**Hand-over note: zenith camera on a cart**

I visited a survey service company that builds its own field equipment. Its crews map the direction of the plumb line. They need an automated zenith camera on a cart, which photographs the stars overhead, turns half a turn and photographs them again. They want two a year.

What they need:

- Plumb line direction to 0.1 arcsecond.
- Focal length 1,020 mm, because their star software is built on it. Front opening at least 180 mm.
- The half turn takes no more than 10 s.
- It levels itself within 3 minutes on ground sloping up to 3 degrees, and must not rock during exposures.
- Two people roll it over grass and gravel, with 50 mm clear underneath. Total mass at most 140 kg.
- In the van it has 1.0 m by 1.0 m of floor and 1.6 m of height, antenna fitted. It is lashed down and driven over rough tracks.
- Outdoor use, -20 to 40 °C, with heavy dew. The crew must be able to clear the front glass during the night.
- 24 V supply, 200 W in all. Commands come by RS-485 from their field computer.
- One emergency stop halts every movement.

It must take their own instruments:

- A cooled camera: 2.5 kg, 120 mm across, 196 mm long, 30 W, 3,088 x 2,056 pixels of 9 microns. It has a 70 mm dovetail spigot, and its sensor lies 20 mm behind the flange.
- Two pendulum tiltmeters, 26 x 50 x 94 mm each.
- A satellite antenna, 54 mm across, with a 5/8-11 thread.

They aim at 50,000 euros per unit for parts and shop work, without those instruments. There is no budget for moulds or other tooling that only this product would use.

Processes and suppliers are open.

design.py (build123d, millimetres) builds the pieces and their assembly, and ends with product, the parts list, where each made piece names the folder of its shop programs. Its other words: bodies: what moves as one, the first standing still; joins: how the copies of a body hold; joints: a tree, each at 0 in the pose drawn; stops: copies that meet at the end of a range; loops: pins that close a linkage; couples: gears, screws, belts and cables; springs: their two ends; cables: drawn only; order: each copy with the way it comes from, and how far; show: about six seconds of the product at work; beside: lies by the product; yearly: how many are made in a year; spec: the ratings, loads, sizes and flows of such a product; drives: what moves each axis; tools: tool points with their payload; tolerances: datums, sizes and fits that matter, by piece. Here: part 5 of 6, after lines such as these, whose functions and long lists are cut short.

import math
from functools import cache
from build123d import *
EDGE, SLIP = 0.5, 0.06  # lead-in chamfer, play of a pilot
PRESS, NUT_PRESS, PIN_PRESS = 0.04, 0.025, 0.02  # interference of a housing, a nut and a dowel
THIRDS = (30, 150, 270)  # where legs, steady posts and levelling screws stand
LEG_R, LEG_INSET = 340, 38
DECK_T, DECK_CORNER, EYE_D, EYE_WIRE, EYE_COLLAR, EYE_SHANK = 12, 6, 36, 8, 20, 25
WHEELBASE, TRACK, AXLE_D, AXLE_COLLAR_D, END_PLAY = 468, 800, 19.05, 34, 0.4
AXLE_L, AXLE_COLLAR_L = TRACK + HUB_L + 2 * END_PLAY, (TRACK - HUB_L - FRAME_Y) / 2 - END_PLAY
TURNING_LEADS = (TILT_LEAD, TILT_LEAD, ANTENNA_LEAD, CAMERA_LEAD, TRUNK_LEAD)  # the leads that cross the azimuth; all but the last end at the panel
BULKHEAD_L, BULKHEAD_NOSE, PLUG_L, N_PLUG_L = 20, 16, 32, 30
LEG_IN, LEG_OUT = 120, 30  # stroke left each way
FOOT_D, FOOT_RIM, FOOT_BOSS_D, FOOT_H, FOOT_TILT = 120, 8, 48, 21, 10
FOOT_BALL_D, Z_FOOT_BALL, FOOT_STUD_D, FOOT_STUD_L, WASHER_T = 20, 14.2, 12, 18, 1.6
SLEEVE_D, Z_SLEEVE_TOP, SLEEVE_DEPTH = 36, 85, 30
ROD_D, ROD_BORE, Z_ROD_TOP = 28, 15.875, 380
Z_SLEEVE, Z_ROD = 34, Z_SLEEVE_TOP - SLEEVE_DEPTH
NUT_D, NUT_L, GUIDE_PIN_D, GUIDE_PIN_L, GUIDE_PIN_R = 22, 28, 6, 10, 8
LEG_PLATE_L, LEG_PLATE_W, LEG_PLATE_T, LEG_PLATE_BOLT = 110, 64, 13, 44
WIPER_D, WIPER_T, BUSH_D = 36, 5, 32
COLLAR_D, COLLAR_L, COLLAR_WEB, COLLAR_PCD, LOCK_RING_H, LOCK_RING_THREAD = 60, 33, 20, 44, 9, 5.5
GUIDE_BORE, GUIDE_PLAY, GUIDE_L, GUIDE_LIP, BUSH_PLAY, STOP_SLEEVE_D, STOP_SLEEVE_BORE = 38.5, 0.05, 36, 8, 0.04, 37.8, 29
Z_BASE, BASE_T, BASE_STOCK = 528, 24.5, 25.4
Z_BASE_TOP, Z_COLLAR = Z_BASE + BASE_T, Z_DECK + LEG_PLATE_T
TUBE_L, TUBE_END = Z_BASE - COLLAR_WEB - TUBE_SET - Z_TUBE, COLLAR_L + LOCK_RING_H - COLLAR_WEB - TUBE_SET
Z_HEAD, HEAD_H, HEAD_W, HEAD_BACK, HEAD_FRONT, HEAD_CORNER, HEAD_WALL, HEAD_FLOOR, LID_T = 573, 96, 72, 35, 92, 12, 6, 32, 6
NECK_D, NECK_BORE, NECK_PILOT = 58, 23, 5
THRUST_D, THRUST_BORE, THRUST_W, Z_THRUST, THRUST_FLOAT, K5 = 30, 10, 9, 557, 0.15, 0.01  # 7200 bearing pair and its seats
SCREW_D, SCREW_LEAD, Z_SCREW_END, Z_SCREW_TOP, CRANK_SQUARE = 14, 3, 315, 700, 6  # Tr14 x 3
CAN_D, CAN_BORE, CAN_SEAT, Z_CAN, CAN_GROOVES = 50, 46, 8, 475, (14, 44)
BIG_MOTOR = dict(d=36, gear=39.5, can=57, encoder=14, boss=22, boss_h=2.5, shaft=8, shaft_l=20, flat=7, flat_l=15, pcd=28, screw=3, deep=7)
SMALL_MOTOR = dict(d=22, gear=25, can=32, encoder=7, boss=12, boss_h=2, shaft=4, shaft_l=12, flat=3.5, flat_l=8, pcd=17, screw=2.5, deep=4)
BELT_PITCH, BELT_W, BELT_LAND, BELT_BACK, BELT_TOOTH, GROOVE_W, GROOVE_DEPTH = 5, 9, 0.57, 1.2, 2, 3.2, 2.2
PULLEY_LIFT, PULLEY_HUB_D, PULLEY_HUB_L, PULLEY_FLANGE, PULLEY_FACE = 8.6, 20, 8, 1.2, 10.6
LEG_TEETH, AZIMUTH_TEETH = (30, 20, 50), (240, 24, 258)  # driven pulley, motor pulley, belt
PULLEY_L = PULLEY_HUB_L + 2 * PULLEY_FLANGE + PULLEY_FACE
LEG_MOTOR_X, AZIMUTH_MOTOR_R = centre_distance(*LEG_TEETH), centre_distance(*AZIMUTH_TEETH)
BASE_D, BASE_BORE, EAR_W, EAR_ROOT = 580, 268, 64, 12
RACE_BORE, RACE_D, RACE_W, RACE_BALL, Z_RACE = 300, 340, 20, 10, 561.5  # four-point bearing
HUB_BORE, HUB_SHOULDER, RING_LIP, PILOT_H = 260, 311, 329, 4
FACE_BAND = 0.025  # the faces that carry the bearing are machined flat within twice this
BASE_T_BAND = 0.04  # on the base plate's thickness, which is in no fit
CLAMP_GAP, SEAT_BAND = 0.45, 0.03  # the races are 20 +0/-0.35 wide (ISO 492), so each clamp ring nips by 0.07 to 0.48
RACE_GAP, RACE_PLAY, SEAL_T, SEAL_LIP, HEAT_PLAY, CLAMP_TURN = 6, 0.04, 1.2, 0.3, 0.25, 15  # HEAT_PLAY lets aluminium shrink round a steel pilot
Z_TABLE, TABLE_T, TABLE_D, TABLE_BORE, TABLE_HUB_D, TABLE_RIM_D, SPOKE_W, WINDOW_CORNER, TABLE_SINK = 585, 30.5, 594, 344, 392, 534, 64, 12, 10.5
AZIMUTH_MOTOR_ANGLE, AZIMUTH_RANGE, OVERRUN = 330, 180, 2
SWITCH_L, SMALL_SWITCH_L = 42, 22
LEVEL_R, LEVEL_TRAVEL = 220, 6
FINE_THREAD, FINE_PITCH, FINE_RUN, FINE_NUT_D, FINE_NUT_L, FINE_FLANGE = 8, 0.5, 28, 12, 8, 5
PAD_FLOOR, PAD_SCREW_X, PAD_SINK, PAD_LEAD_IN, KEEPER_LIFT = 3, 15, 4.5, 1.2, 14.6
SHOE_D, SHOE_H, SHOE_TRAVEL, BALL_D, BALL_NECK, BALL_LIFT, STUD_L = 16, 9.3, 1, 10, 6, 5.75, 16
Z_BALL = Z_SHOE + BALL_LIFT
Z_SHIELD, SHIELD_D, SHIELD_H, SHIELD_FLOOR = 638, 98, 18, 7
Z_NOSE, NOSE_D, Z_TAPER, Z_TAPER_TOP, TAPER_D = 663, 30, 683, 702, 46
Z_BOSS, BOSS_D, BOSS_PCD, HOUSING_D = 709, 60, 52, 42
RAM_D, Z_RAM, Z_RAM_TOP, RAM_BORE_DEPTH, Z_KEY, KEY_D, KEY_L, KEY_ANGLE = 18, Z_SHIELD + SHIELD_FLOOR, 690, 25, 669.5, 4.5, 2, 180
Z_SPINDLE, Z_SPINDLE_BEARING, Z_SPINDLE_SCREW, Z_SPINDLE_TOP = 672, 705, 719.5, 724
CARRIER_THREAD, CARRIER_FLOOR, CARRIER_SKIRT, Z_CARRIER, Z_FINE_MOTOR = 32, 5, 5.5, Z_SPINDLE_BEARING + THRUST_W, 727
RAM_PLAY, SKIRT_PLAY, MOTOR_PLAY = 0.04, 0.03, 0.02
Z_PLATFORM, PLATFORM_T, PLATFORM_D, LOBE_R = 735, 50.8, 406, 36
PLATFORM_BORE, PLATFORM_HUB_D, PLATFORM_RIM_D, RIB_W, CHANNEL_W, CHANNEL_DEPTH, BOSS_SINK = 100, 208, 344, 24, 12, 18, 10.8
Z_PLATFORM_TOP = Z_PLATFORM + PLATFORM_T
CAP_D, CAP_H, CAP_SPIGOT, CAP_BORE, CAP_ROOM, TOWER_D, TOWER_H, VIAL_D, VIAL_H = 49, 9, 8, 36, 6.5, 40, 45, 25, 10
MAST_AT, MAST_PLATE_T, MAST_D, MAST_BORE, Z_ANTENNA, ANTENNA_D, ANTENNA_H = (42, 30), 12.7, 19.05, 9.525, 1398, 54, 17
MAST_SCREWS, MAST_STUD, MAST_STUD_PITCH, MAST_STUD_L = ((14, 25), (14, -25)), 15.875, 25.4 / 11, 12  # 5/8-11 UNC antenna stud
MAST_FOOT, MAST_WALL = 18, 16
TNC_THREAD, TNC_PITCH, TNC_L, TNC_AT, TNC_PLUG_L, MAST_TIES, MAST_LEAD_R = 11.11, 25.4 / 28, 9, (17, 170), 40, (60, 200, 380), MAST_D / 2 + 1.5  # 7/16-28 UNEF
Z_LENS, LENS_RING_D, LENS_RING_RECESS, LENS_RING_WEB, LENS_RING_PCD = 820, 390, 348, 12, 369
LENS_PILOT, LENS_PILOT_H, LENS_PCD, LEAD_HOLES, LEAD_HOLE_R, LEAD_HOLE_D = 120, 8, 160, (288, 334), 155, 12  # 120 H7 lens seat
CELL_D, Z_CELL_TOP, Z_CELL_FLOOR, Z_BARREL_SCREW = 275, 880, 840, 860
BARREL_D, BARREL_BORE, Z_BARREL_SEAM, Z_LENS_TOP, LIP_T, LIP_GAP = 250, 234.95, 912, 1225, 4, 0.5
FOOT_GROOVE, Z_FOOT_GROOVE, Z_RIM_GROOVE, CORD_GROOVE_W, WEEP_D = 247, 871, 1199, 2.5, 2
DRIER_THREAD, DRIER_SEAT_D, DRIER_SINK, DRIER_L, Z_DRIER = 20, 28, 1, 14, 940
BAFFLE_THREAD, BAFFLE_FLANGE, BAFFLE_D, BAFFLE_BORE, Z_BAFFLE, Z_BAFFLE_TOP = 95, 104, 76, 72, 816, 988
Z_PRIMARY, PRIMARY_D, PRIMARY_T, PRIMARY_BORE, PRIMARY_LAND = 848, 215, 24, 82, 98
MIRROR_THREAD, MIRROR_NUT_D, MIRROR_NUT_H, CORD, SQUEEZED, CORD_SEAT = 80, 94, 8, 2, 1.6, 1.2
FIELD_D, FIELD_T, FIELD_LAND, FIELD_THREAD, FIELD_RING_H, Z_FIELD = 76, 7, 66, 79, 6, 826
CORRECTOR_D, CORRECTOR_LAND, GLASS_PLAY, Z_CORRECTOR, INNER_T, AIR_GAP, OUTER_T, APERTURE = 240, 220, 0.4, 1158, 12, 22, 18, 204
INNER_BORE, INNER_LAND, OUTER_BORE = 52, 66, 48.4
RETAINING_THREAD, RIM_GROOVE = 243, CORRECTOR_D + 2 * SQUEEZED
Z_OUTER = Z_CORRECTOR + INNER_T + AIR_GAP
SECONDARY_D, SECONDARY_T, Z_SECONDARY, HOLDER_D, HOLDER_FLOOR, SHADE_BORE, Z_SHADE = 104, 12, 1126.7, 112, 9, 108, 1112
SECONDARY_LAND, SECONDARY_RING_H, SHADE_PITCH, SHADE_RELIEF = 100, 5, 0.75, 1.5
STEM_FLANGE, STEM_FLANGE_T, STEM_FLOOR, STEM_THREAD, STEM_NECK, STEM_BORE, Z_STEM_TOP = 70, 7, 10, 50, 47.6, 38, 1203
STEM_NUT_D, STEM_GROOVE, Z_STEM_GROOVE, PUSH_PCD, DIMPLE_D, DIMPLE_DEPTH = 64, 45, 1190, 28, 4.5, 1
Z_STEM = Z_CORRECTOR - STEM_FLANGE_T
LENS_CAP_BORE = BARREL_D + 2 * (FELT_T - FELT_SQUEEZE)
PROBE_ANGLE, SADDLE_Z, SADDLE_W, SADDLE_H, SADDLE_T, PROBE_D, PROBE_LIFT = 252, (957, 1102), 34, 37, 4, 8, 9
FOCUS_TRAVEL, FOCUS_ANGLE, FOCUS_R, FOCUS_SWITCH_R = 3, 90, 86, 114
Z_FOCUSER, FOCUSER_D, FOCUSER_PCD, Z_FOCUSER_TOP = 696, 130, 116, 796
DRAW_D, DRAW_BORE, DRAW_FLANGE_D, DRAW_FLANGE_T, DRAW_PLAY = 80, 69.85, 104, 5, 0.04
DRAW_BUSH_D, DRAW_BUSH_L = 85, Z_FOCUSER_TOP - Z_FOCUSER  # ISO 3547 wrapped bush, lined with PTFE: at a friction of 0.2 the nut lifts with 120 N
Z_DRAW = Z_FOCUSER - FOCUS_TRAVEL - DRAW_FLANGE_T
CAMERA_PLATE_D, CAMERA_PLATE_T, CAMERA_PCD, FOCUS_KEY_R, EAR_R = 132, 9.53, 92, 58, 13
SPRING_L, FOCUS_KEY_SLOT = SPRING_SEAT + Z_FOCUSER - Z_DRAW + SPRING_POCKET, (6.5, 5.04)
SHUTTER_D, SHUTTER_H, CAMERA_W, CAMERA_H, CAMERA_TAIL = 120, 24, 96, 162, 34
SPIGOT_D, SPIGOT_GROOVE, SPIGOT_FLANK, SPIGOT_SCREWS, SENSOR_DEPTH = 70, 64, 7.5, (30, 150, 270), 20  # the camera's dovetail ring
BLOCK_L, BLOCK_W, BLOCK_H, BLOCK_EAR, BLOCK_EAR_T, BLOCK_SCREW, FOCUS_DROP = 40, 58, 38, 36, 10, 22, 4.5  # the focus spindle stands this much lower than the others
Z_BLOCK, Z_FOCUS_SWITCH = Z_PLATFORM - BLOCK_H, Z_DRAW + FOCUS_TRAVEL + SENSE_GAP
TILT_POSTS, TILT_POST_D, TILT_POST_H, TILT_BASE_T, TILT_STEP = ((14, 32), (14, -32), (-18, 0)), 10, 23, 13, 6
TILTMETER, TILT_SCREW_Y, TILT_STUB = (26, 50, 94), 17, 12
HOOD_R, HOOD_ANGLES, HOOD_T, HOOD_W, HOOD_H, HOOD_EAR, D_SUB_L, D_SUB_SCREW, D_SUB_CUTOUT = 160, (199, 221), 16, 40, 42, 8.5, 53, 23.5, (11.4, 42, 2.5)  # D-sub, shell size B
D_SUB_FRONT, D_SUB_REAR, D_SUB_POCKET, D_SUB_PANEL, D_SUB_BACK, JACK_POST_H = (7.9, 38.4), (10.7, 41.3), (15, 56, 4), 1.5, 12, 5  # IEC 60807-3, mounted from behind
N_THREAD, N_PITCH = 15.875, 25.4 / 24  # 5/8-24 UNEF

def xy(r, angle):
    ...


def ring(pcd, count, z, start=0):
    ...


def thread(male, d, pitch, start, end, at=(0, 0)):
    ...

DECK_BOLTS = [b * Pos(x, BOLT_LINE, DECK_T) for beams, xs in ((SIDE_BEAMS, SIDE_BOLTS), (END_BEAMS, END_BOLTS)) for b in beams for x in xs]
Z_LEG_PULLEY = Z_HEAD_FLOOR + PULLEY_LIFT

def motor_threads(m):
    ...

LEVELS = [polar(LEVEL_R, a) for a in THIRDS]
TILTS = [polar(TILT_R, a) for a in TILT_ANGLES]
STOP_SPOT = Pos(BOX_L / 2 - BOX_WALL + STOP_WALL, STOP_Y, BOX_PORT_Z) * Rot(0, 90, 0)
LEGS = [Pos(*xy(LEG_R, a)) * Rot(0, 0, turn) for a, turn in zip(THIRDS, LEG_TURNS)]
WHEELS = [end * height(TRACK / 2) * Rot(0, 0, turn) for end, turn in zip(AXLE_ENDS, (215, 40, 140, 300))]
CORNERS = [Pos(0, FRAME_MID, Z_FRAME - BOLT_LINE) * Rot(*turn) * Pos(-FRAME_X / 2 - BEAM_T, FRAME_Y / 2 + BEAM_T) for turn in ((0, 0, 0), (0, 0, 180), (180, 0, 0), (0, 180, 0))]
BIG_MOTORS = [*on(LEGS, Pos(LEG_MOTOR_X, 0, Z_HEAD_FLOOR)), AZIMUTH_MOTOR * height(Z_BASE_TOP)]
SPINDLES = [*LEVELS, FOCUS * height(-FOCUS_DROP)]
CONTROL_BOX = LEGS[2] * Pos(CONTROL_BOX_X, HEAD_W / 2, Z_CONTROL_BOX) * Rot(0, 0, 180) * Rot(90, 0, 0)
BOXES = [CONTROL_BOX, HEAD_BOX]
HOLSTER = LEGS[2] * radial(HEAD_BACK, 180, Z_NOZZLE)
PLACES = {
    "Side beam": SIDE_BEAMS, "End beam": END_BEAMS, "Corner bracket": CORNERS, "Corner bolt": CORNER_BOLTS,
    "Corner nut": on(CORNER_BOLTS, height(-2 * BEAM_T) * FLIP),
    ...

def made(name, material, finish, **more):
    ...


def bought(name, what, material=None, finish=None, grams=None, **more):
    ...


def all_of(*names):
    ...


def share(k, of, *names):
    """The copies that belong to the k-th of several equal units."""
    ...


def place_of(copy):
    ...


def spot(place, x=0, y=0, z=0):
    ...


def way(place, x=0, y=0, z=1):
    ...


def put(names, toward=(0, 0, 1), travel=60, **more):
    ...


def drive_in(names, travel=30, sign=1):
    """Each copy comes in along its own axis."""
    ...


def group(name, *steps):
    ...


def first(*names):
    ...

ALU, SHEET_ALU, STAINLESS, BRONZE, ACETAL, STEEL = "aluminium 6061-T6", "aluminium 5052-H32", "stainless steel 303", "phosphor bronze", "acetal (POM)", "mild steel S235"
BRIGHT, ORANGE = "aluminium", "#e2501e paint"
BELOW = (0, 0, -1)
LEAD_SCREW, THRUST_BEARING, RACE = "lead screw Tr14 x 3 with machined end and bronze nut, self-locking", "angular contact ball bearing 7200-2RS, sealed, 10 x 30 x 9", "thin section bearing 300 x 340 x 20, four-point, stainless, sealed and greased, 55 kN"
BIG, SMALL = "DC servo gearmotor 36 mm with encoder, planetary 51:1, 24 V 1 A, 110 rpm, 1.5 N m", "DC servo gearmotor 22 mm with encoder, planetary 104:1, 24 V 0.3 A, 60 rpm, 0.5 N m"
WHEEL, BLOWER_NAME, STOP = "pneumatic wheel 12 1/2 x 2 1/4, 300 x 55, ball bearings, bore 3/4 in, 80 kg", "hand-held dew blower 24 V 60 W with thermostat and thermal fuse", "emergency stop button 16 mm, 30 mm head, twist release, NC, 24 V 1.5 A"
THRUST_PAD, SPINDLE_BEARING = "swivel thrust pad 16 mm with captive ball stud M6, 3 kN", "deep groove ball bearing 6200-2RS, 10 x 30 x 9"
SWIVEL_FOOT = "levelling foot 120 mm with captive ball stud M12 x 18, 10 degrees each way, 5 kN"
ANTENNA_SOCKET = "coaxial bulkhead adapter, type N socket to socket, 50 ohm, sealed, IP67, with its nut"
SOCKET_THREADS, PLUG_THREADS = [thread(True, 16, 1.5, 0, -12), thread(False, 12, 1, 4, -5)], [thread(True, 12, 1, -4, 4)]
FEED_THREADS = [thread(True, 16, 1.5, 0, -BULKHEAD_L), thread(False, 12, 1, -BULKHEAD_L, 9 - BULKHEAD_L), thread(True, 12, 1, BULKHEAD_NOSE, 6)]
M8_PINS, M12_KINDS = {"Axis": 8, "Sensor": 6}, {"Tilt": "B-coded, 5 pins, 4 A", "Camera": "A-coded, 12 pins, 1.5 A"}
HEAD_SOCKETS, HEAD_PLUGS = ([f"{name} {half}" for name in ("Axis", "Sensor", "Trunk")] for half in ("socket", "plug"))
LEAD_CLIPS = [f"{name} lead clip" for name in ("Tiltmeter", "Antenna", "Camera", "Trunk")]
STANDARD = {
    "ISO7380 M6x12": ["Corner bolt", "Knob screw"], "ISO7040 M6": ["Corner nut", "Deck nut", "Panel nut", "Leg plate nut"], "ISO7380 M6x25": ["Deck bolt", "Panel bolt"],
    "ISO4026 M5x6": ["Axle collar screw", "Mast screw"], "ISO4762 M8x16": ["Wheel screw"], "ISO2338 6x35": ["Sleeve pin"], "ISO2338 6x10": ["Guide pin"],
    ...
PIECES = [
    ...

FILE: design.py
    *[made(n, "stainless steel 420", "stainless steel") for n in ("Bearing hub", "Pulley ring")],
    made("Stop dog", "steel C45", "zinc steel"),
    *[made(n, BRONZE, "bronze") for n in ("Screw housing", "Fine nut", "Guide ring")],
    *[made(n, SHEET_ALU, BRIGHT) for n in ("Socket panel", "Motor plate")],
    *[made(n, ALU, BRIGHT) for n in ("Axle collar", "Leg collar", "Collar lock ring", "Leg plate", "Bearing neck", "Motor can", "Base plate", "Ear brace", "Turntable", "Steady post", "Dew shield", "Motor carrier",
                                     "Screw boss", "Platform", "Motor cap", "Level tower", "Mast plate", "Lens ring", "Rear cell", "Cap knob", "Tiltmeter base")],
    *[made(n, ALU, "#55565a anodised") for n in ("Leg tube", "Leg head", "Head lid", "Mast")],
    *[made(n, ALU, "#17181c anodised") for n in ("Barrel", "Baffle", "Mirror nut", "Field lens ring", "Corrector spacer", "Retaining ring", "Secondary holder", "Secondary ring", "Secondary stem", "Stem nut",
                                                 "Focus housing", "Draw tube", "Camera plate", "Focus block", "Lens cap")],
    made("Control box", ALU, "#7c7f86 anodised"), made("Head box", ALU, "#7c7f86 anodised"), made("Box lid", SHEET_ALU, "#7c7f86 anodised"),
    *[made(n, "PA12", "black plastic") for n in ("Tiltmeter cover", "Belt guard", "Lead guide")], made("Probe saddle", "PA12", "#c8c8c8 plastic"), made("Blower holster", "PA12", "grey plastic"), made("Drive board", "FR4", "green"),
    *[bought(n, what) for what, names in STANDARD.items() for n in names],
    bought("Wheel rim", WHEEL, "steel", "#b0201c paint", 1250), bought("Tyre", WHEEL, "rubber", "black rubber", 750), bought("Tyre valve", WHEEL, "brass", "nickel", 10),
    bought("Deck washer", "large washer ISO 7093 M6", "stainless steel", "stainless steel", 2.8),
    bought("Lashing eye", "eye bolt M6 with 25 mm shank, eye 20, 75 kg", "stainless steel", "stainless steel", 50, threads=[thread(True, 6, 1, 0, -EYE_SHANK)]),
    *[bought(n, f"nylon P-clip {d} mm", "PA6", "black plastic", 1) for n, d in zip(LEAD_CLIPS, TURNING_LEADS[1:])],
    bought("Wheel washer", "large washer ISO 7093 M8", "stainless steel", "stainless steel", 6), bought("Foot", SWIVEL_FOOT, "PA6", "#e8e4dc plastic", 185),
    bought("Foot stud", SWIVEL_FOOT, "stainless steel", "stainless steel", 70, threads=[thread(True, FOOT_STUD_D, 1.75, Z_SLEEVE - Z_FOOT_BALL, Z_SLEEVE - Z_FOOT_BALL + FOOT_STUD_L)]),
    bought("Lead screw", LEAD_SCREW, "stainless steel", "steel", 340, threads=[thread(True, 10, 0.75, Z_LEG_PULLEY + PULLEY_L - Z_THRUST - 1, Z_LEG_PULLEY + PULLEY_L - Z_THRUST + 8)]),
    bought("Lead nut", LEAD_SCREW, "bronze", "bronze", 55),
    bought("Rod bush", "wrapped composite bush 28 x 32 x 20", "steel, bronze and PTFE", "bronze", 28), bought("Rod wiper", "rod wiper 28 x 36 x 5", "rubber NBR", "black rubber", 2),
    bought("Draw tube bush", "wrapped composite bush 80 x 85 x 100, ISO 3547, PTFE lined, dry running", "steel, bronze and PTFE", "bronze", 490),
    *[bought(f"{n} bearing {side} ring", what, "bearing steel", "steel", grams) for n, what in (("Thrust", THRUST_BEARING), ("Spindle", SPINDLE_BEARING)) for side, grams in (("outer", 22), ("inner", 9))],
    *[bought(n, "inductive proximity switch M5 x 0.5, range 0.8 mm on all metals, 24 V, NPN", "stainless steel", "steel", 3, threads=[thread(True, 5, 0.5, 0, SMALL_SWITCH_L)]) for n in ("Leg switch", "Level switch")],
    bought("Leg key", "parallel key DIN 6885 A 8 x 7 x 20", "stainless steel", "stainless steel", 8),
    *[bought(n, "inductive proximity switch M8 x 1, range 2 mm on all metals, 24 V, NPN", "stainless steel", "steel", 14, threads=[thread(True, 8, 1, 0, SWITCH_L)]) for n in ("Azimuth limit switch", "Focus home switch")],
    bought("Gear motor", BIG, "steel", "zinc steel", 409, threads=motor_threads(BIG_MOTOR)), bought("Gear motor shaft", BIG, "steel C45", "steel", 11),
    bought("Fine motor", SMALL, "steel", "zinc steel", 92, threads=motor_threads(SMALL_MOTOR)), bought("Fine motor shaft", SMALL, "steel C45", "steel", 2),
    bought("Screw pulley", "timing pulley HTD 5M, 30 teeth, 9 mm belt, without flanges, D-bore 10", "aluminium", "aluminium", 56),
    *[bought(n, f"timing pulley HTD 5M, {teeth} teeth, 9 mm belt, bore 8", "aluminium", "aluminium", grams,
             threads=[{"male": False, "d": 4, "pitch": 0.7, "from": [PULLEY_HUB_D / 2, 0, PULLEY_HUB_L / 2], "to": [4, 0, PULLEY_HUB_L / 2]}])
      for n, teeth, grams in (("Leg motor pulley", LEG_TEETH[1], 28), ("Azimuth motor pulley", AZIMUTH_TEETH[1], 40))],
    *[bought(n, f"timing belt HTD 5M, 5 mm pitch, 9 wide, endless, {teeth * BELT_PITCH} long", "rubber", "black rubber", grams, flexible=True)
      for n, teeth, grams in (("Leg belt", LEG_TEETH[2], 9), ("Azimuth belt", AZIMUTH_TEETH[2], 46))],
    bought("Azimuth bearing outer ring", RACE, "stainless steel", "ground steel", 970), bought("Azimuth bearing inner ring", RACE, "stainless steel", "ground steel", 912),
    bought("Azimuth bearing balls", RACE, "stainless steel balls in a brass cage", "brass", 276), bought("Azimuth bearing seal", RACE, "rubber NBR", "black rubber", 9),
    bought("Rubber buffer", "rubber buffer 20 x 20, one stud M6", "rubber EPDM", "black rubber", 14, threads=[thread(True, 6, 1, 0, -10)]),
    bought("Ball stud", THRUST_PAD, "stainless steel", "steel", 10, threads=[thread(True, 6, 1, Z_SHIELD - Z_BALL, Z_SHIELD - Z_BALL + STUD_L)]), bought("Pad shoe", THRUST_PAD, "bronze", "bronze", 12),
    bought("Key screw", "small head screw with dog point DIN 922 M6 x 8", "stainless steel", "stainless steel", 2.4, threads=[thread(True, 6, 1, 0, 0.4 - (NOSE_D - RAM_D) / 2)]),
    bought("Circular level", "circular spirit level 25 x 10", "acrylic", "#c8e070 plastic", 6), bought("Spirit level", "screw-on tubular spirit level 76 mm", "brass", "nickel", 45),
    bought("Vial screw", "knurled thumb screw M3 x 6 with collar", "stainless steel", "stainless steel", 3.8, threads=[thread(True, 3, 0.5, 0, -6)]),
    bought("Tower vent", "membrane breather vent M12 x 1.5, IP67", "brass", "nickel", 16, threads=[thread(True, 12, 1.5, 0, -8)]),
    bought("Antenna", "GPS antenna, 5 V, 5/8-11 mount", "ASA", "white plastic", 70, threads=[thread(False, MAST_STUD, MAST_STUD_PITCH, 0, MAST_STUD_L + 1), thread(True, TNC_THREAD, TNC_PITCH, -TNC_L, 0, xy(*TNC_AT))]),
    bought("Antenna plug", "coaxial cable plug TNC, 50 ohm", "brass", "nickel", 14, threads=[thread(False, TNC_THREAD, TNC_PITCH, -2, -TNC_L)]),
    bought("Mast tie", "cable tie 3.6 x 140, UV-proof", "PA6", "black plastic", 0.5, flexible=True),
    bought("Primary mirror", "pierced concave spherical mirror 215 mm, R 948, aluminised glass", "glass", "chrome", 2040), bought("Secondary mirror", "convex spherical mirror 104 mm, R 833, aluminised glass", "glass", "chrome", 240),
    bought("Outer corrector", "pierced meniscus corrector lens 240 mm, R 531 and 843, coated N-BK7 glass", "glass", "clear", 1770),
    bought("Inner corrector", "pierced plano-convex corrector lens 240 mm, R 1470, coated N-BK7 glass", "glass", "clear", 1470),
    bought("Field lens", "field meniscus lens 76 mm, R 120 and 126, coated N-BK7 glass", "glass", "clear", 79),
    *[bought(n, f"O-ring {bore} x {CORD}", "rubber EPDM", "black rubber", grams)
      for n, bore, grams in (("Mirror O-ring", PRIMARY_BORE + 3, 1), ("Corrector O-ring", CORRECTOR_D - 12, 3), ("Stem nut O-ring", INNER_BORE + 3, 0.7), ("Stem O-ring", STEM_GROOVE, 0.5),
                             ("Barrel O-ring", FOOT_GROOVE, 3), ("Rim O-ring", CORRECTOR_D, 3), ("Secondary O-ring", SECONDARY_LAND, 1.2))],
    bought("Drying cartridge", "screw-in desiccant breather M20 x 1.5 with seal and humidity indicator", "aluminium", "black anodised", 20, threads=[thread(True, DRIER_THREAD, 1.5, 0, -8)]),
    bought("Stem plug", "push-in plug for a 38 mm hole", "rubber EPDM", "black rubber", 7), bought("Cap felt", "self-adhesive felt tape 7 x 1.5", "felt", "black felt", 2),
    bought("Temperature probe", "NTC 10k temperature probe 8 x 170", "stainless steel", "black plastic", 25),
    bought("Spigot screw", "set screw with cone point ISO 4027 M5 x 12", "stainless steel", "stainless steel", 1.2, threads=[thread(True, 5, 0.8, 0, -9.75)]),
    bought("Circlip", "external circlip DIN 471 80 x 2.5", "spring steel", "black steel", 28),
    bought("Spindle circlip", "external circlip DIN 471 10 x 1", "spring steel", "black steel", 0.4),
    bought("Camera", "cooled CCD camera 3088 x 2056, 9 um, with shutter, 24 V 30 W", "aluminium", "black paint", 2500, threads=[thread(False, 12, 1, -CAMERA_H - CAMERA_TAIL, 9 - CAMERA_H - CAMERA_TAIL)]),
    bought("Camera plug", f"moulded cable plug M12, angled, {M12_KINDS['Camera']}, shielded, IP67, 30 V", "PA6", "#c4c6c8 plastic", 20, threads=[thread(True, 12, 1, 8, 0)]),
    bought("Tiltmeter", "pendulum tiltmeter, 0.05 arcsecond, analogue output", "aluminium", "aluminium", 380, threads=[thread(True, TILT_STUB, 1, -TILT_BASE_T - 6, -TILT_BASE_T), *[thread(False, 4, 0.7, 0, 9, (0, s * TILT_SCREW_Y)) for s in (-1, 1)]]),
    bought("Tiltmeter plug", "angled sensor plug, 5 pins, metal hood", "zinc", "nickel", 30, threads=[thread(False, TILT_STUB, 1, -1, -6)]), bought("Tiltmeter post", "spacer sleeve 10 x 4.3 x 23", "stainless steel", "stainless steel", 11),
    bought("Inclinometer", "two-axis MEMS inclinometer, 15 degrees, RS-485", "aluminium", "aluminium", 30), bought("Board spacer", "spacer sleeve 6 x 3.2 x 5", "aluminium", "aluminium", 0.3),
    *[bought(n, "cable gland M12 x 1.5", "PA6", "grey plastic", 4, threads=[thread(True, 12, 1.5, 0, -8)]) for n in ("Cable gland", "Lead gland")],
    bought("Box vent", "membrane breather vent M6 x 0.75, IP67", "stainless steel", "stainless steel", 3, threads=[thread(True, 6, 0.75, 0, -7)]),
    bought("Lid stop", "spacer sleeve 5 x 3.2 x 2", "stainless steel", "stainless steel", 0.2),
    bought("Ring socket", "D-sub socket, 25 pins, rear mounting, sealed and potted, with M3 clinch nuts", "steel", "nickel", 16, threads=[thread(False, 3, 0.5, 0, -5, (0, s * D_SUB_SCREW)) for s in (-1, 1)]),
    bought("Jack post", "D-sub jack post M3, 5 mm high", "brass", "nickel", 1, threads=[thread(True, 3, 0.5, 0, -6), thread(False, 3, 0.5, JACK_POST_H, 0.7)]),
    bought("Ring plug", "D-sub plug, 25 pins, with hood", "ABS", "#c4c6c8 plastic", 28),
    *[bought(f"{n} socket", f"circular connector M8, {pins} pins, panel, IP67, 30 V, 1.5 A", "brass", "nickel", 8, threads=[thread(True, 12, 1.5, 0, -8), thread(False, 8, 1, 4, -3)]) for n, pins in M8_PINS.items()],
    *[bought(f"{n} plug", f"circular cable plug M8, {pins} pins, IP67, 30 V, 1.5 A", "PA6", "black plastic", 6, threads=[thread(True, 8, 1, -2, 4)]) for n, pins in M8_PINS.items()],
    bought("Trunk socket", "circular connector M12, A-coded, 5 pins, panel, IP67, 60 V, 4 A", "brass", "nickel", 20, threads=SOCKET_THREADS),
    bought("Trunk plug", "circular cable plug M12, A-coded, 5 pins, IP67, 60 V, 4 A", "PA6", "black plastic", 16, threads=PLUG_THREADS),
    bought("Antenna socket", ANTENNA_SOCKET, "brass", "nickel", 34, threads=[thread(True, N_THREAD, N_PITCH, 0, -BULKHEAD_L), thread(True, N_THREAD, N_PITCH, BULKHEAD_NOSE, 6)]),
    bought("Antenna lead plug", "coaxial cable plug type N, 50 ohm, IP67", "brass", "nickel", 28, threads=[thread(False, N_THREAD, N_PITCH, -7, 0)]),
    bought("Antenna socket cap", "screw cap for a type N socket", "brass", "nickel", 14, threads=[thread(False, N_THREAD, N_PITCH, -7, 0)]),
    bought("Antenna socket nut", ANTENNA_SOCKET, "brass", "nickel", 3, threads=[thread(False, N_THREAD, N_PITCH, 0, 3)]),
    bought("Leg socket", "circular connector M12, 8 pins, panel, 30 V, 2 A", "brass", "nickel", 20, threads=SOCKET_THREADS),
    *[bought(f"{n} socket", f"bulkhead feed-through M12, {kind}, shielded, sealed, IP67, 30 V", "brass", "nickel", 26, threads=FEED_THREADS) for n, kind in M12_KINDS.items()],
    *[bought(f"{n} lead plug", f"moulded cable plug M12, {kind}, shielded, IP67, 30 V", "PA6", "black plastic", 16, threads=PLUG_THREADS) for n, kind in M12_KINDS.items()],
    bought("Socket cap", "screw cap for an M12 connector", "PA6", "black plastic", 1.4, threads=[thread(False, 12, 1, -7, 0)]),
    bought("Supply cap", "screw-in cap for an M12 socket", "PA6", "white plastic", 6, threads=PLUG_THREADS),
    bought("Blower socket", "circular connector M12, 3 pins, panel, 60 V, 4 A", "brass", "nickel", 20, threads=SOCKET_THREADS),
    bought("Supply socket", "circular connector M12 L, 5 pins, panel, 63 V, 12 A", "brass", "nickel", 20, threads=SOCKET_THREADS),
    bought("Socket nut", "panel nut M16 x 1.5", "brass", "nickel", 3, threads=[thread(False, 16, 1.5, 0, 3)]),
    bought("Leg plug", "circular cable plug M12, 8 pins, 30 V, 2 A", "PA6", "black plastic", 16, threads=PLUG_THREADS),
    bought("Blower plug", "circular cable plug M12, 3 pins, angled, 60 V, 4 A", "PA6", "white plastic", 34, threads=PLUG_THREADS),
    bought("Stop button", STOP, "PA6", "black plastic", 10, threads=[thread(True, 16, 1, 0, -11)]), bought("Stop button head", STOP, "PA6", "red plastic", 6),
    bought("Stop button nut", STOP, "PA6", "grey plastic", 2, threads=[thread(False, 16, 1, 0, 4)]),
    bought("Dew blower", BLOWER_NAME, "PA6", "#e8b818 plastic", 420), bought("Blower sleeve", BLOWER_NAME, "rubber", "black rubber", 20),
]

VERTICAL = [0, 0, 1]
BODIES = {"leg 1": [], "turntable": all_of("Turntable", "Pulley ring", "Outer clamp ring", "Outer race screw", "Turntable screw", "Azimuth bearing outer ring", "Azimuth bearing seal",
                                           "Stop dog", "Dog screw", "Levelling pad", "Keeper screw", "Pad screw"),
          "azimuth motor": ["Gear motor shaft-4", "Azimuth motor pulley-1", "Pulley screw-4"],
          "platform": [*all_of("Platform", "Screw housing", "Screw boss", "Key screw", "Spindle bearing outer ring", "Motor carrier", "Carrier screw", "Fine motor", "Boss screw", "Motor cap", "Level tower", "Circular level",
                               "Lobe screw", "Mast plate", "Mast plate screw", "Mast", "Mast screw", "Antenna", "Lead gland", "Lens ring", "Lens ring screw", "Rear cell", "Cell screw", "Barrel", "Barrel screw", "Baffle", "Primary mirror", "Mirror O-ring", "Mirror nut", "Field lens", "Field lens ring",
                               "Inner corrector", "Corrector spacer", "Outer corrector", "Corrector O-ring", "Retaining ring", "Secondary holder", "Secondary mirror", "Probe saddle", "Temperature probe",
                               "Spirit level", "Spirit level screw", "Focus housing", "Focus housing screw", "Draw tube bush", "Focus key pin", "Focus block", "Focus block screw",
                               "Focus home switch", "Tiltmeter post", "Tiltmeter base", "Tiltmeter post screw", "Tiltmeter", "Tiltmeter screw", "Tiltmeter plug", "Tiltmeter cover", "Cover screw",
                               "Inclinometer", "Inclinometer screw", "Head box", *HEAD_SOCKETS, *HEAD_PLUGS, "Level switch", "Level switch nut", "Antenna plug", "Mast tie", "Lens dowel", "Focus spring",
                               "Secondary stem", "Stem nut", "Stem nut O-ring", "Stem O-ring", "Stem plug", "Pull screw", "Push screw", "Platform clip screw",
                               "Secondary ring", "Secondary O-ring", "Barrel O-ring", "Rim O-ring", "Drying cartridge", "Tower vent", "Vial screw", "Earthing screw",
                               "Ring socket", "Jack post", "Ring plug", "Ring plug screw"), "Switch nut-3", *share(1, 2, *LEAD_CLIPS),
                       *share(1, 2, "Box screw", "Board spacer", "Drive board", "Board screw", "Box gasket", "Lid stop", "Box lid", "Box lid screw", "Box vent")],
          "camera": [*all_of("Draw tube", "Circlip", "Camera plate", "Camera", "Camera plug", "Camera pin", "Spigot screw", "Flange screw"), "Fine nut-4"], "stop button": ["Stop button head-1"]}
JOINTS = [{"name": "azimuth", "type": "hinge", "on": "chassis", "moves": "turntable", "at": [0, 0, Z_RACE + RACE_W / 2], "axis": VERTICAL, "range": [-OVERRUN, AZIMUTH_RANGE + OVERRUN]},
          {"name": "azimuth motor", "type": "hinge", "on": "chassis", "moves": "azimuth motor", "at": spot(BIG_MOTORS[3]), "axis": VERTICAL},
          {"name": "stop button", "type": "slide", "on": "chassis", "moves": "stop button", "at": spot(CONTROL_BOX * STOP_SPOT), "axis": way(CONTROL_BOX * STOP_SPOT, z=-1), "range": [0, 4],
           "holds_by": ["Stop button head-1", "Stop button-1"]}]
COUPLES = [{"follows": "azimuth motor", "drive": "azimuth", "between": ["Azimuth motor pulley-1", "Pulley ring-1"], "belt": "Azimuth belt-1"}]
DRIVES = [{"joint": "azimuth", "by": ["Gear motor-4", "Gear motor shaft-4"], "rated": 14, "peak": 25, "speed": 30}]
STOPS = [{"joint": "azimuth", "at": end, "between": ["Stop dog-1", f"Rubber buffer-{k + 1}"]} for k, end in enumerate((-OVERRUN, AZIMUTH_RANGE + OVERRUN))]
STOPS += [{"joint": "focus", "at": FOCUS_TRAVEL, "between": ["Draw tube-1", "Focus housing-1"]}, {"joint": "focus", "at": -FOCUS_TRAVEL, "between": ["Circlip-1", "Focus housing-1"]}]
LOOPS, JOINS = [], []

for k, wheel in enumerate(WHEELS):
    BODIES[f"wheel {k + 1}"] = share(k, 4, "Wheel rim", "Tyre", "Tyre valve")
    JOINTS.append({"name": f"wheel {k + 1}", "type": "hinge", "on": "chassis", "moves": f"wheel {k + 1}", "at": spot(wheel), "axis": [0, 1, 0], "holds_by": "hand"})

for k, leg in enumerate(LEGS):
    n = k + 1
    rod, screw, motor = f"leg {n}", f"leg {n} screw", f"leg {n} motor"
    BODIES[rod] = share(k, 3, "Foot stud", "Foot sleeve", "Sleeve pin", "Leg rod", "Lead nut", "Guide pin", "Guide ring", "Leg key")
    BODIES[f"foot {n}"] = [f"Foot-{n}"]
    BODIES[screw] = share(k, 3, "Lead screw", "Thrust bearing inner ring", "Pulley spacer", "Screw pulley", "Screw lock nut")
    BODIES[motor] = [f"Gear motor shaft-{n}", f"Leg motor pulley-{n}", f"Pulley screw-{n}"]
    lifts = {"on": rod, "moves": "chassis", "axis": VERTICAL} if k == 0 else {"on": "chassis", "moves": rod, "axis": list(BELOW)}
    JOINTS += [{"name": rod, "type": "slide", **lifts, "at": spot(leg, z=Z_COLLAR), "range": [-LEG_IN, LEG_OUT]},
               {"name": f"foot {n}", "type": "ball", "on": rod, "moves": f"foot {n}", "at": spot(leg, z=Z_FOOT_BALL), "axis": VERTICAL, "range": [-FOOT_TILT, FOOT_TILT],
                "holds_by": [f"Foot-{n}", f"Foot stud-{n}"]},
               {"name": screw, "type": "hinge", "on": "chassis", "moves": screw, "at": spot(leg, z=Z_THRUST + THRUST_W), "axis": VERTICAL},
               {"name": motor, "type": "hinge", "on": "chassis", "moves": motor, "at": spot(BIG_MOTORS[k]), "axis": VERTICAL}]
    COUPLES += [{"follows": screw, "drive": rod, "ratio": 360 / SCREW_LEAD, "between": [f"Lead screw-{n}", f"Lead nut-{n}"], "unit": True},
                {"follows": motor, "drive": screw, "between": [f"Leg motor pulley-{n}", f"Screw pulley-{n}"], "belt": f"Leg belt-{n}"}]
    DRIVES.append({"joint": rod, "by": [f"Gear motor-{n}", f"Gear motor shaft-{n}"], "rated": 1500, "peak": 2700, "speed": 3})
    STOPS += [{"joint": rod, "at": end, "between": [f"Guide ring-{n}", stop]} for end, stop in ((-LEG_IN, f"Leg collar-{n + 3}"), (LEG_OUT, f"Stop sleeve-{n}"))]
    JOINS += [[f"Rod bush-{n}", f"Leg collar-{n}", "press"], *[[f"Sleeve pin-{n}", other, "press"] for other in share(k, 3, "Leg rod", "Foot sleeve")],
              *[[p, other, "press"] for p in share(k, 3, "Guide pin") for other in share(k, 3, "Leg rod", "Guide ring", "Lead nut")]]

for k, level in enumerate(LEVELS):
    n = k + 1
    shoe, ram, lift = f"shoe {n}", f"ram {n}", f"level {n}"
    BODIES[shoe] = [f"Pad shoe-{n}"]
    BODIES[ram] = [*share(k, 3, "Ball stud", "Dew shield", "Levelling ram"), f"Fine nut-{n}"]
    ball, guide, travel = spot(level, z=Z_BALL), spot(level, z=Z_KEY), [-LEVEL_TRAVEL, LEVEL_TRAVEL]
    JOINTS.append({"name": shoe, "type": "slide", "on": "turntable", "moves": shoe, "at": ball, "axis": way(level, 1, 0, 0), "range": [-SHOE_TRAVEL, SHOE_TRAVEL]})
    if k == 0:
        JOINTS += [{"name": "ball 1", "type": "ball", "on": shoe, "moves": ram, "at": ball, "axis": VERTICAL, "range": [-3, 3]},
                   {"name": lift, "type": "slide", "on": ram, "moves": "platform", "at": guide, "axis": VERTICAL, "range": travel}]
    else:
        JOINTS.append({"name": lift, "type": "slide", "on": "platform", "moves": ram, "at": guide, "axis": list(BELOW), "range": travel})
        LOOPS.append({"between": [ram, shoe], "at": ball, "axis": VERTICAL, "type": "ball"})
    STOPS += [{"joint": lift, "at": end, "between": [f"Key screw-{n}", f"Levelling ram-{n}"]} for end in travel]
    JOINS += [[f"Screw housing-{n}", f"Screw boss-{n}", "press"], [f"Fine nut-{n}", f"Levelling ram-{n}", "press"]]

JOINTS.append({"name": "focus", "type": "slide", "on": "platform", "moves": "camera", "at": [0, 0, Z_PLATFORM], "axis": VERTICAL, "range": [-FOCUS_TRAVEL, FOCUS_TRAVEL]})

# Levelling and focus share one spindle drive; its fine thread locks itself.
for k, (place, lift, hand) in enumerate(zip(SPINDLES, ("level 1", "level 2", "level 3", "focus"), (1, 1, 1, -1))):
    n, spindle = k + 1, f"spindle {k + 1}"
    BODIES[spindle] = share(k, 4, "Fine spindle", "Spindle bearing inner ring", "Spindle circlip", "Fine motor shaft", "Spindle screw")
    JOINTS.append({"name": spindle, "type": "hinge", "on": "platform", "moves": spindle, "at": spot(place, z=Z_SPINDLE_BEARING + THRUST_W / 2), "axis": VERTICAL})
    COUPLES.append({"follows": spindle, "drive": lift, "ratio": hand * 360 / FINE_PITCH, "between": [f"Fine spindle-{n}", f"Fine nut-{n}"]})
    DRIVES.append({"joint": lift, "by": [f"Fine motor-{n}", f"Fine motor shaft-{n}"], "rated": 500, "peak": 700, "speed": 0.4})
    JOINS += [[f"Spindle bearing inner ring-{n}", f"Fine spindle-{n}", "press"], [f"Spindle circlip-{n}", f"Fine spindle-{n}", "snap"]]

LENS_CAP = all_of("Lens cap", "Cap knob", "Knob screw", "Cap felt")
BODIES["leg 1"] += LENS_CAP
BODIES["chassis"] = [copy for copy in all_of(*PLACES) if not any(copy in body for body in BODIES.values())]
JOINTS.sort(key=lambda joint: joint["name"] != "leg 1")
# The saddles' glue is an elastic silicone, which takes up the difference in heat expansion.
JOINS += [["Circular level-1", "Level tower-1", "glue"], ["Focus key pin-1", "Focus housing-1", "press"], ["Lens dowel-1", "Platform-1", "press"], ["Camera pin-1", "Camera plate-1", "press"],
          ["Stem plug-1", "Secondary stem-1", "press"], ["Cap felt-1", "Lens cap-1", "glue"], *[[tie, "Mast-1", "tie"] for tie in all_of("Mast tie")],
          *[[seal, "Azimuth bearing outer ring-1", "press"] for seal in all_of("Azimuth bearing seal")],
          ["Fine nut-4", "Camera plate-1", "press"], ["Draw tube bush-1", "Focus housing-1", "press"],
          ["Dew blower-1", "Blower holster-1", "clamp"], ["Circlip-1", "Draw tube-1", "snap"],
          *[[s, other, "glue"] for s in all_of("Probe saddle") for other in ("Barrel-1", "Temperature probe-1")]]


def fit(d, z, band, axis=Pos(), **more):
    """A round face, at a height on its axis."""
    return {"at": spot(axis, d / 2, 0, z), "size": band, **more}


def flat(x, y, z, band):
    """A plane face, within plus and minus the band of its place from the datums."""
    return {"at": [x, y, z], "place": band}


# Presses, bearing seats, slides and pilots, both sides of each. A shaft is drawn at its largest size. The wrapped bushes are sold oversize and drawn as they sit
FITS = {
    "Axle collar": [fit(AXLE_D + 0.15, 1, "H10")],
    "Foot sleeve": [fit(ROD_D + SLIP, Z_SLEEVE_TOP - Z_SLEEVE - 5, "H7")],
    "Leg rod": [fit(ROD_D, 150, "h6"), fit(NUT_D + SLIP, Z_ROD_TOP - Z_ROD - 5, "H7")], "Leg tube": [fit(GUIDE_BORE, TUBE_L / 2, "H7", Rot(0, 0, 90))],

    "Stop sleeve": [fit(STOP_SLEEVE_D, 5, "h11")], "Leg collar": [fit(BUSH_D, COLLAR_WEB / 2, "H7")], "Leg plate": [fit(WIPER_D, LEG_PLATE_T - 1, "H9")],
    "Guide ring": [fit(GUIDE_BORE - GUIDE_PLAY, 2, "h6"), fit(ROD_D + PIN_PRESS, 2, "H6")],
    "Bearing neck": [fit(THRUST_D, Z_THRUST + THRUST_W / 2 - Z_BASE_TOP, "H7"), fit(BUSH_D - SLIP, -NECK_PILOT / 2, "h7")],
    "Leg head": [fit(THRUST_D + SLIP, 1, "H8"), fit(CAN_D + 0.1, 1, "H9", Pos(LEG_MOTOR_X, 0))], "Motor can": [fit(CAN_D, Z_HEAD + 1 - Z_CAN, "h9")],
    "Pulley spacer": [fit(THRUST_BORE + 0.2, 5, "H11")],
    "Base plate": [fit(BASE_BORE, BASE_T - 2, "H9"), *[fit(BUSH_D, BASE_T - 2, "H8", seat) for seat in ring(2 * LEG_R, 3, 0, THIRDS[0])], flat(RACE_BORE / 2, 0, BASE_T, BASE_T_BAND)],
    "Turntable": [fit(TABLE_BORE, 2, "H9"), flat(TABLE_BORE / 2 + 2, 0, 0, FACE_BAND)],
    "Bearing hub": [fit(RACE_BORE - RACE_PLAY, Z_RACE + RACE_W / 2 - Z_BASE_TOP, "js6"), fit(BASE_BORE - HEAT_PLAY, -PILOT_H / 2, "h8"),
                    flat(RACE_BORE / 2 - 3, 0, Z_RACE + RACE_W - CLAMP_GAP - Z_BASE_TOP, SEAT_BAND), flat(RACE_BORE / 2, 0, 0, FACE_BAND)],
    "Pulley ring": [fit(RACE_D + RACE_PLAY, RACE_W / 2, "js6"), fit(TABLE_BORE - HEAT_PLAY, Z_TABLE + PILOT_H / 2 - Z_RACE, "h8"),
                    flat(RACE_D / 2 + 4, 0, CLAMP_GAP, SEAT_BAND), flat(RACE_D / 2 + 4, 0, Z_TABLE - Z_RACE, FACE_BAND)],
    "Levelling pad": [fit(SHOE_D + 0.1, PAD_FLOOR + 2, "H8", Pos(SHOE_TRAVEL, 0)), *[flat(0, s * (SHOE_D + 0.1) / 2, PAD_FLOOR + 2, 0.015) for s in (-1, 1)]],
    "Dew shield": [fit(RAM_D, SHIELD_FLOOR + 2, "H8")],
    "Fine nut": [fit(FINE_NUT_D + NUT_PRESS, FINE_NUT_L / 2, "js6")], "Screw boss": [fit(HOUSING_D - PRESS, (Z_PLATFORM - Z_BOSS) / 2, "H6")],
    "Levelling ram": [fit(FINE_NUT_D, Z_RAM_TOP - Z_RAM - FINE_NUT_L / 2, "H6"), fit(RAM_D - RAM_PLAY, 5, "h6")],
    "Screw housing": [fit(HOUSING_D, (Z_BOSS + Z_PLATFORM) / 2 - Z_NOSE, "js6"), fit(THRUST_D, Z_SPINDLE_BEARING + THRUST_W / 2 - Z_NOSE, "H7"), fit(RAM_D, NOSE_D / 2, "H7")],
    "Fine spindle": [fit(THRUST_BORE + K5, Z_SPINDLE_BEARING + THRUST_W / 2 - Z_SPINDLE, "js6")],
    "Motor carrier": [fit(THRUST_D - SKIRT_PLAY, 2, "h6"), fit(SMALL_MOTOR["boss"] + MOTOR_PLAY, Z_FINE_MOTOR - Z_CARRIER - 1, "H7")],
    "Platform": [fit(PLATFORM_BORE, PLATFORM_T / 2, "H8"), *[fit(HOUSING_D + SLIP, 3, "H8", level) for level in LEVELS]],
    "Motor cap": [fit(HOUSING_D, -CAP_SPIGOT / 2, "h8")], "Level tower": [fit(HOUSING_D, -CAP_SPIGOT / 2, "h8"), fit(VIAL_D + 0.2, TOWER_H - 2, "H10")],
    "Mast plate": [fit(MAST_FOOT, 2, "H7", Pos(*MAST_AT))], "Mast": [fit(MAST_FOOT - SLIP, -2, "h8")],
    "Focus block": [fit(THRUST_D, Z_SPINDLE_BEARING + THRUST_W / 2 - FOCUS_DROP - Z_BLOCK, "H7")],
    "Camera plate": [fit(FINE_NUT_D, FINE_NUT_L / 2, "H6", Pos(FOCUS_R, 0)), fit(SPIGOT_D, 1, "H9"), *[flat(FOCUS_KEY_R, s * FOCUS_KEY_SLOT[1] / 2, 2, 0.015) for s in (-1, 1)]],
    "Focus housing": [fit(DRAW_BUSH_D, DRAW_BUSH_L / 2, "H7"), fit(PLATFORM_BORE - 2 * SLIP, Z_PLATFORM_TOP - Z_FOCUSER, "h7")],
    "Draw tube": [fit(DRAW_D - DRAW_PLAY, Z_PLATFORM - Z_DRAW, "h6", ra=0.8)],
    "Lens ring": [fit(LENS_PILOT, Z_LENS - Z_PLATFORM_TOP - LENS_PILOT_H / 2, "H7")],
    "Rear cell": [fit(PLATFORM_BORE - SLIP, Z_FOCUSER_TOP - Z_LENS, "H7"), fit(BARREL_D + 2 * SLIP, Z_CELL_TOP - Z_LENS - 5, "H7"), fit(LENS_PILOT - SLIP, -LENS_PILOT_H / 2, "h7")],
    "Barrel": [fit(BARREL_D, 5, "h7"), fit(CORRECTOR_D + GLASS_PLAY, Z_OUTER - Z_CELL_FLOOR, "H7"),
               fit(FOOT_GROOVE, Z_FOOT_GROOVE + 1 - Z_CELL_FLOOR, "h9"), fit(RIM_GROOVE, Z_RIM_GROOVE + 1 - Z_CELL_FLOOR, "H9")],
    "Baffle": [fit(PRIMARY_BORE - GLASS_PLAY / 2, Z_PRIMARY + 5 - Z_BAFFLE, "h8"), fit(FIELD_D + GLASS_PLAY / 2, Z_FIELD + FIELD_T - 2 - Z_BAFFLE, "H8")],
    "Corrector spacer": [fit(CORRECTOR_D, AIR_GAP / 2, "h9")], "Secondary holder": [fit(SECONDARY_D + GLASS_PLAY, -HOLDER_FLOOR - 2, "H8")],
    "Secondary stem": [fit(INNER_BORE - 0.1, STEM_FLANGE_T + 2, "h8"), fit(STEM_NECK, Z_STEM_TOP - Z_STEM - 3, "h9"), fit(STEM_GROOVE, Z_STEM_GROOVE + 1 - Z_STEM, "h9")],
    "Lens cap": [fit(LENS_CAP_BORE, 2, "H10")],
}
# The bearing's faces on the plates are held from their other sides, and the clamping faces of hub and pulley ring from the races' shoulders.
DATUMS = {
    "Base plate": [[RACE_BORE / 2, 0, 0], [BASE_BORE / 2, 0, BASE_T / 2]], "Turntable": [[TABLE_BORE / 2 + 2, 0, TABLE_T], [TABLE_BORE / 2, 0, TABLE_T / 2]],
    "Bearing hub": [[HUB_SHOULDER / 2 - 2, 0, Z_RACE - Z_BASE_TOP], FITS["Bearing hub"][0]["at"]], "Pulley ring": [[RING_LIP / 2 + 2, 0, RACE_W], FITS["Pulley ring"][0]["at"]],
}
TOLERANCES = {name: {"general": "ISO 2768-mK", **({"datums": DATUMS[name]} if name in DATUMS else {}), "features": faces} for name, faces in FITS.items()}
TOLERANCES["together"] = [["Leg rod", "Guide ring"], ["Leg rod", "Foot sleeve"]]


def motor_steps(k, pulley, belt):
    """The belt is laid round the motor's pulley on the bench, and comes down with it over the large pulley, which has no upper flange."""
    n = k + 1
    return [group(f"motor {n}", first(f"Gear motor-{n}", f"Gear motor shaft-{n}"), put(f"Motor plate-{n}"), put(share(k, 4, "Gear motor screw")), put(pulley), drive_in([f"Pulley screw-{n}"]),
                  {"put": [belt], "path": [way(BIG_MOTORS[k], math.dist(spot(BIG_MOTORS[k])[:2], spot(place_of(belt))[:2]), 0, 0), [0, 0, 30]]}),
            put(f"@motor {n}", travel=220), put(share(k, 4, "Motor plate washer"), travel=90), put(share(k, 4, "Motor plate screw"), travel=90)]


def leg_steps(k):
    """Nut, guide ring and foot sleeve are first clamped on their shoulders, drilled and reamed together with their rod, and marked as a set."""
    n, of = k + 1, lambda *names: share(k, 3, *names)
    return [group(f"rod {n}", first(f"Leg rod-{n}"), put(of("Lead nut")), put(of("Guide ring")), drive_in(of("Guide pin", "Leg key")), put(of("Leg tube"), BELOW, 480), put(of("Stop sleeve"), BELOW, 280),
                  drive_in(of("Leg switch")), drive_in(of("Leg switch nut")), put(f"Collar lock ring-{2 * n - 1}", BELOW, 250), put(f"Collar lock ring-{2 * n}"), put(f"Leg collar-{n + 3}"),
                  group(f"gland {n}", first(f"Leg collar-{n}"), put(of("Rod bush"), BELOW), put(of("Rod wiper"), BELOW), put(of("Leg plate"), BELOW), put(of("Collar screw"), BELOW)),
                  put(f"@gland {n}", BELOW, 260)),
            put(f"@rod {n}", travel=260), put(of("Leg plate bolt")), put(of("Leg plate nut"), BELOW, 30),
            put(of("Foot sleeve"), BELOW), *drive_in(of("Sleeve pin"), 50), put(of("Foot", "Foot stud"), BELOW)]


def head_steps(k):
    n, of = k + 1, lambda *names: share(k, 3, *names)
    return [put(of("Lead screw"), travel=280), put(of("Bearing neck"), travel=170),
            *[put([f"Thrust bearing outer ring-{j}", f"Thrust bearing inner ring-{j}"], travel=160) for j in (2 * n - 1, 2 * n)],
            put(of("Leg head"), travel=150), put(of("Head screw"), travel=170), put(of("Pulley spacer"), travel=140), put(of("Screw pulley"), travel=100), put(of("Screw lock nut"), travel=80),
            *motor_steps(k, f"Leg motor pulley-{n}", f"Leg belt-{n}"), put(of("Motor can"), BELOW, 110), *drive_in(of("Can screw")),
            put(of("Lead guide"), travel=100), put(of("Lead guide screw"), travel=100), *drive_in(share(k, 2, "Blanking screw")),
            put(of("Head gasket")), put(of("Head lid")), put(of("Head lid screw")), put(of("Crank cap")), put(of("Leg socket")), put(of("Leg plug"))]


def spindle_steps(k):
    n, of = k + 1, lambda *names: share(k, 4, *names)
    return [group(f"spindle {n}", first(*of("Fine motor", "Fine motor shaft")), put(of("Motor carrier"), BELOW), put(of("Carrier screw"), BELOW),
                  group(f"bearing {n}", first(*of("Fine spindle")), put(of("Spindle bearing outer ring", "Spindle bearing inner ring")), put(of("Spindle circlip"))),
                  put(f"@bearing {n}", BELOW), drive_in(of("Spindle screw"))), put(f"@spindle {n}", travel=120)]


def level_steps(k):
    n, of = k + 1, lambda *names: share(k, 3, *names)
    return [group(f"levelling unit {n}", first(f"Screw housing-{n}"), put(of("Screw boss")),
                  group(f"ram {n}", first(f"Levelling ram-{n}"), put(f"Fine nut-{n}")), put(f"@ram {n}", BELOW), drive_in(of("Key screw")), drive_in(of("Level switch")), drive_in(of("Level switch nut")),
                  spindle_steps(k), put(of("Dew shield"), BELOW), put(of("Pad shoe", "Ball stud"), BELOW)),
            put(f"@levelling unit {n}", BELOW, 100), put(of("Boss screw"), travel=70)]


def box_steps(k, box, ports, *fittings):
    of, out = lambda *names: share(k, 2, *names), way(BOXES[k])
    return [put(box, out), put(of("Box screw"), out, 70), *drive_in(all_of(*ports)), *drive_in(of("Box vent")), put(of("Board spacer"), out), put(of("Drive board"), out), put(of("Board screw"), out),
            *fittings, put(of("Box gasket"), out, 20), put(of("Lid stop"), out, 20), put(of("Box lid"), out, 20), put(of("Box lid screw"), out, 20)]


def tilt_steps(k):
    of = lambda *names: share(k, 2, *names)
    return [group(f"tiltmeter {k + 1}", first(*of("Tiltmeter base")), put(of("Tiltmeter")), put(of("Tiltmeter screw"), BELOW), put(of("Tiltmeter plug"), BELOW)),
            put(of("Tiltmeter post")), put(f"@tiltmeter {k + 1}", way(TILTS[k], 0.3, 0, 1), 150), put(of("Tiltmeter post screw"), travel=150), put(of("Tiltmeter cover"), way(TILTS[k]), 130), *drive_in(of("Cover screw"), 15)]


# Screws without a lock nut, ball studs and motor carriers are set with medium thread lock, and the fine nuts are pressed in with retaining compound.
# The barrel's set screws and the heads' blanking screws are set with thread sealant.
# The collars' lock rings are tightened once the head screws are in.
# Each belt goes on with its motor slid inward, and is then tightened to 50 N on the shaft.
ORDER = [
    first("Deck-1"), put(all_of("Side beam", "End beam"), BELOW), put(all_of("Deck washer")[:len(DECK_BOLTS)]), put(all_of("Deck bolt", "Lashing eye")), put(all_of("Deck nut"), BELOW),
    *[put(c, way(p, -1, 1, 0), 30) for c, p in zip(all_of("Corner bracket"), CORNERS)], *drive_in(all_of("Corner bolt", "Corner nut")),
    put(all_of("Axle"), (0, -1, 0), AXLE_L + 20), *drive_in(all_of("Axle collar"), 100), *drive_in(all_of("Axle collar screw"), 12),
    put(all_of("Socket panel")), put(all_of("Panel bolt")), put(all_of("Deck washer")[len(DECK_BOLTS):], BELOW), put(all_of("Panel nut"), BELOW),
    *drive_in(all_of("Tilt socket", "Camera socket", "Antenna socket", "Socket nut", "Antenna socket nut")),
    *drive_in(all_of("Tilt lead plug", "Camera lead plug", "Antenna lead plug", "Socket cap", "Antenna socket cap")), put(share(0, 2, *LEAD_CLIPS)), put(all_of("Clip screw")),
    *[step for k in range(3) for step in leg_steps(k)],
    *[put(share(k, 4, "Wheel rim", "Tyre", "Tyre valve"), way(w), 90) for k, w in enumerate(WHEELS)], *drive_in(all_of("Wheel washer")), *drive_in(all_of("Wheel screw")),
    group("base", first("Base plate-1"), put(all_of("Ear brace"), BELOW), put(all_of("Brace screw"), BELOW)), put("@base"), *[step for k in range(3) for step in head_steps(k)],
    group("azimuth bearing", first("Pulley ring-1"), put(all_of("Azimuth bearing inner ring", "Azimuth bearing outer ring", "Azimuth bearing balls", "Azimuth bearing seal"), BELOW),
          put("Outer clamp ring-1", BELOW), put(all_of("Outer race screw"), BELOW)),
    put("Bearing hub-1"), put("@azimuth bearing"), put("Inner clamp ring-1"), put(all_of("Inner race screw")),
    *motor_steps(3, "Azimuth motor pulley-1", "Azimuth belt-1"), put("Belt guard-1"), put(all_of("Guard screw")),
    put(all_of("Steady post", "Rubber buffer")), put(all_of("Post screw")), put(all_of("Azimuth limit switch"), BELOW), put(all_of("Switch nut")[:2], BELOW),
    group("turntable", first("Turntable-1"), put("Stop dog-1", BELOW), put("Dog screw-1")), put("@turntable", travel=200), put(all_of("Turntable screw"), travel=70),
    put(all_of("Levelling pad")), put(all_of("Pad screw")),
    group("platform", first("Platform-1"), put("Lens dowel-1"), put(share(1, 2, *LEAD_CLIPS), BELOW), put(all_of("Platform clip screw"), BELOW),
          group("focuser", first("Focus housing-1"), put("Draw tube bush-1", BELOW, 110), put("Focus key pin-1", BELOW)), put("@focuser", BELOW, 70), put(all_of("Focus housing screw"), travel=70),
          drive_in(all_of("Earthing screw")),
          group("focus drive", first("Focus block-1"), spindle_steps(3), put("Focus home switch-1", BELOW), put("Switch nut-3", BELOW)),
          put("@focus drive", BELOW, 100), put(all_of("Focus block screw"), BELOW), box_steps(1, "Head box-1", HEAD_SOCKETS), drive_in(all_of(*HEAD_PLUGS), 12),
          group("draw tube", first("Camera plate-1"), put(["Fine nut-4", "Camera pin-1"], BELOW), put("Draw tube-1"), put(all_of("Flange screw"), travel=120)),
          put("Focus spring-1", BELOW), put("@draw tube", BELOW, 130), put("Circlip-1"), put("Camera-1", BELOW), drive_in(all_of("Spigot screw"), 40), put("Camera plug-1", BELOW),
          *[level_steps(k) for k in range(3)]),
    put("@platform", travel=330), *drive_in(all_of("Keeper screw"), 20), put(all_of("Motor cap", "Level tower", "Mast plate")), put(all_of("Circular level", "Mast plate screw")), *drive_in(all_of("Lobe screw", "Vial screw", "Tower vent")),
    group("lens", first("Lens ring-1"), put(all_of("Ring socket"), BELOW), put(all_of("Jack post")), put("Rear cell-1"), put(all_of("Cell screw"), BELOW),
          group("baffle", first("Baffle-1"), put("Field lens-1", BELOW), put("Field lens ring-1", BELOW)), put("@baffle", travel=90),
          put("Primary mirror-1", travel=200), put("Mirror O-ring-1", travel=170), put("Mirror nut-1", travel=170),
          group("barrel", first("Barrel-1"), put("Barrel O-ring-1", BELOW)), put("@barrel", travel=200), drive_in(all_of("Barrel screw")),
          group("secondary", first("Inner corrector-1"), put("Secondary stem-1", BELOW), put("Stem nut O-ring-1"), put("Stem nut-1"), put("Stem O-ring-1"),
                group("secondary cell", first("Secondary holder-1"), *[put(f"Secondary {n}-1", BELOW) for n in ("mirror", "O-ring", "ring")]),
                put("@secondary cell", BELOW), put(all_of("Pull screw", "Push screw"), travel=70)), put("@secondary", travel=140),
          *[put(f"{n}-1", travel=90) for n in ("Corrector spacer", "Rim O-ring", "Outer corrector", "Corrector O-ring", "Retaining ring", "Stem plug")], drive_in(["Drying cartridge-1"]),
          put(all_of("Probe saddle"), (*xy(1, PROBE_ANGLE), 0), 30), put("Temperature probe-1", travel=300)),
    put("@lens"), put(all_of("Lens ring screw", "Lead gland")), *[step for k in range(2) for step in tilt_steps(k)],
    put(all_of("Ring plug")), put(all_of("Ring plug screw")), put("Inclinometer-1"), put(all_of("Inclinometer screw")), *drive_in(["Spirit level-1"]), *drive_in(all_of("Spirit level screw")), put("Mast-1"), *drive_in(["Mast screw-1"]), put("Antenna-1"),
    put("Antenna plug-1", BELOW, 20), {"put": all_of("Mast tie"), "in_place": "tied"},
    *box_steps(0, "Control box-1", ["Cable gland"], *drive_in(["Blower socket-1", "Supply socket-1"]), put(all_of("Stop button", "Stop button head"), way(CONTROL_BOX * STOP_SPOT)), *drive_in(["Stop button nut-1"], 32)),
    *drive_in(["Blower plug-1", "Supply cap-1"]), *drive_in(["Blower holster-1"]), *drive_in(all_of("Holster screw")), put(all_of("Dew blower", "Blower sleeve"), way(HOLSTER), 80), *drive_in(all_of("Clamp screw", "Clamp nut"), 22),
    group("lens cap", first("Lens cap-1"), put("Cap knob-1"), put(["Knob screw-1", "Cap felt-1"], BELOW)), put("@lens cap", (*xy(1, 210), 0), 600),
]
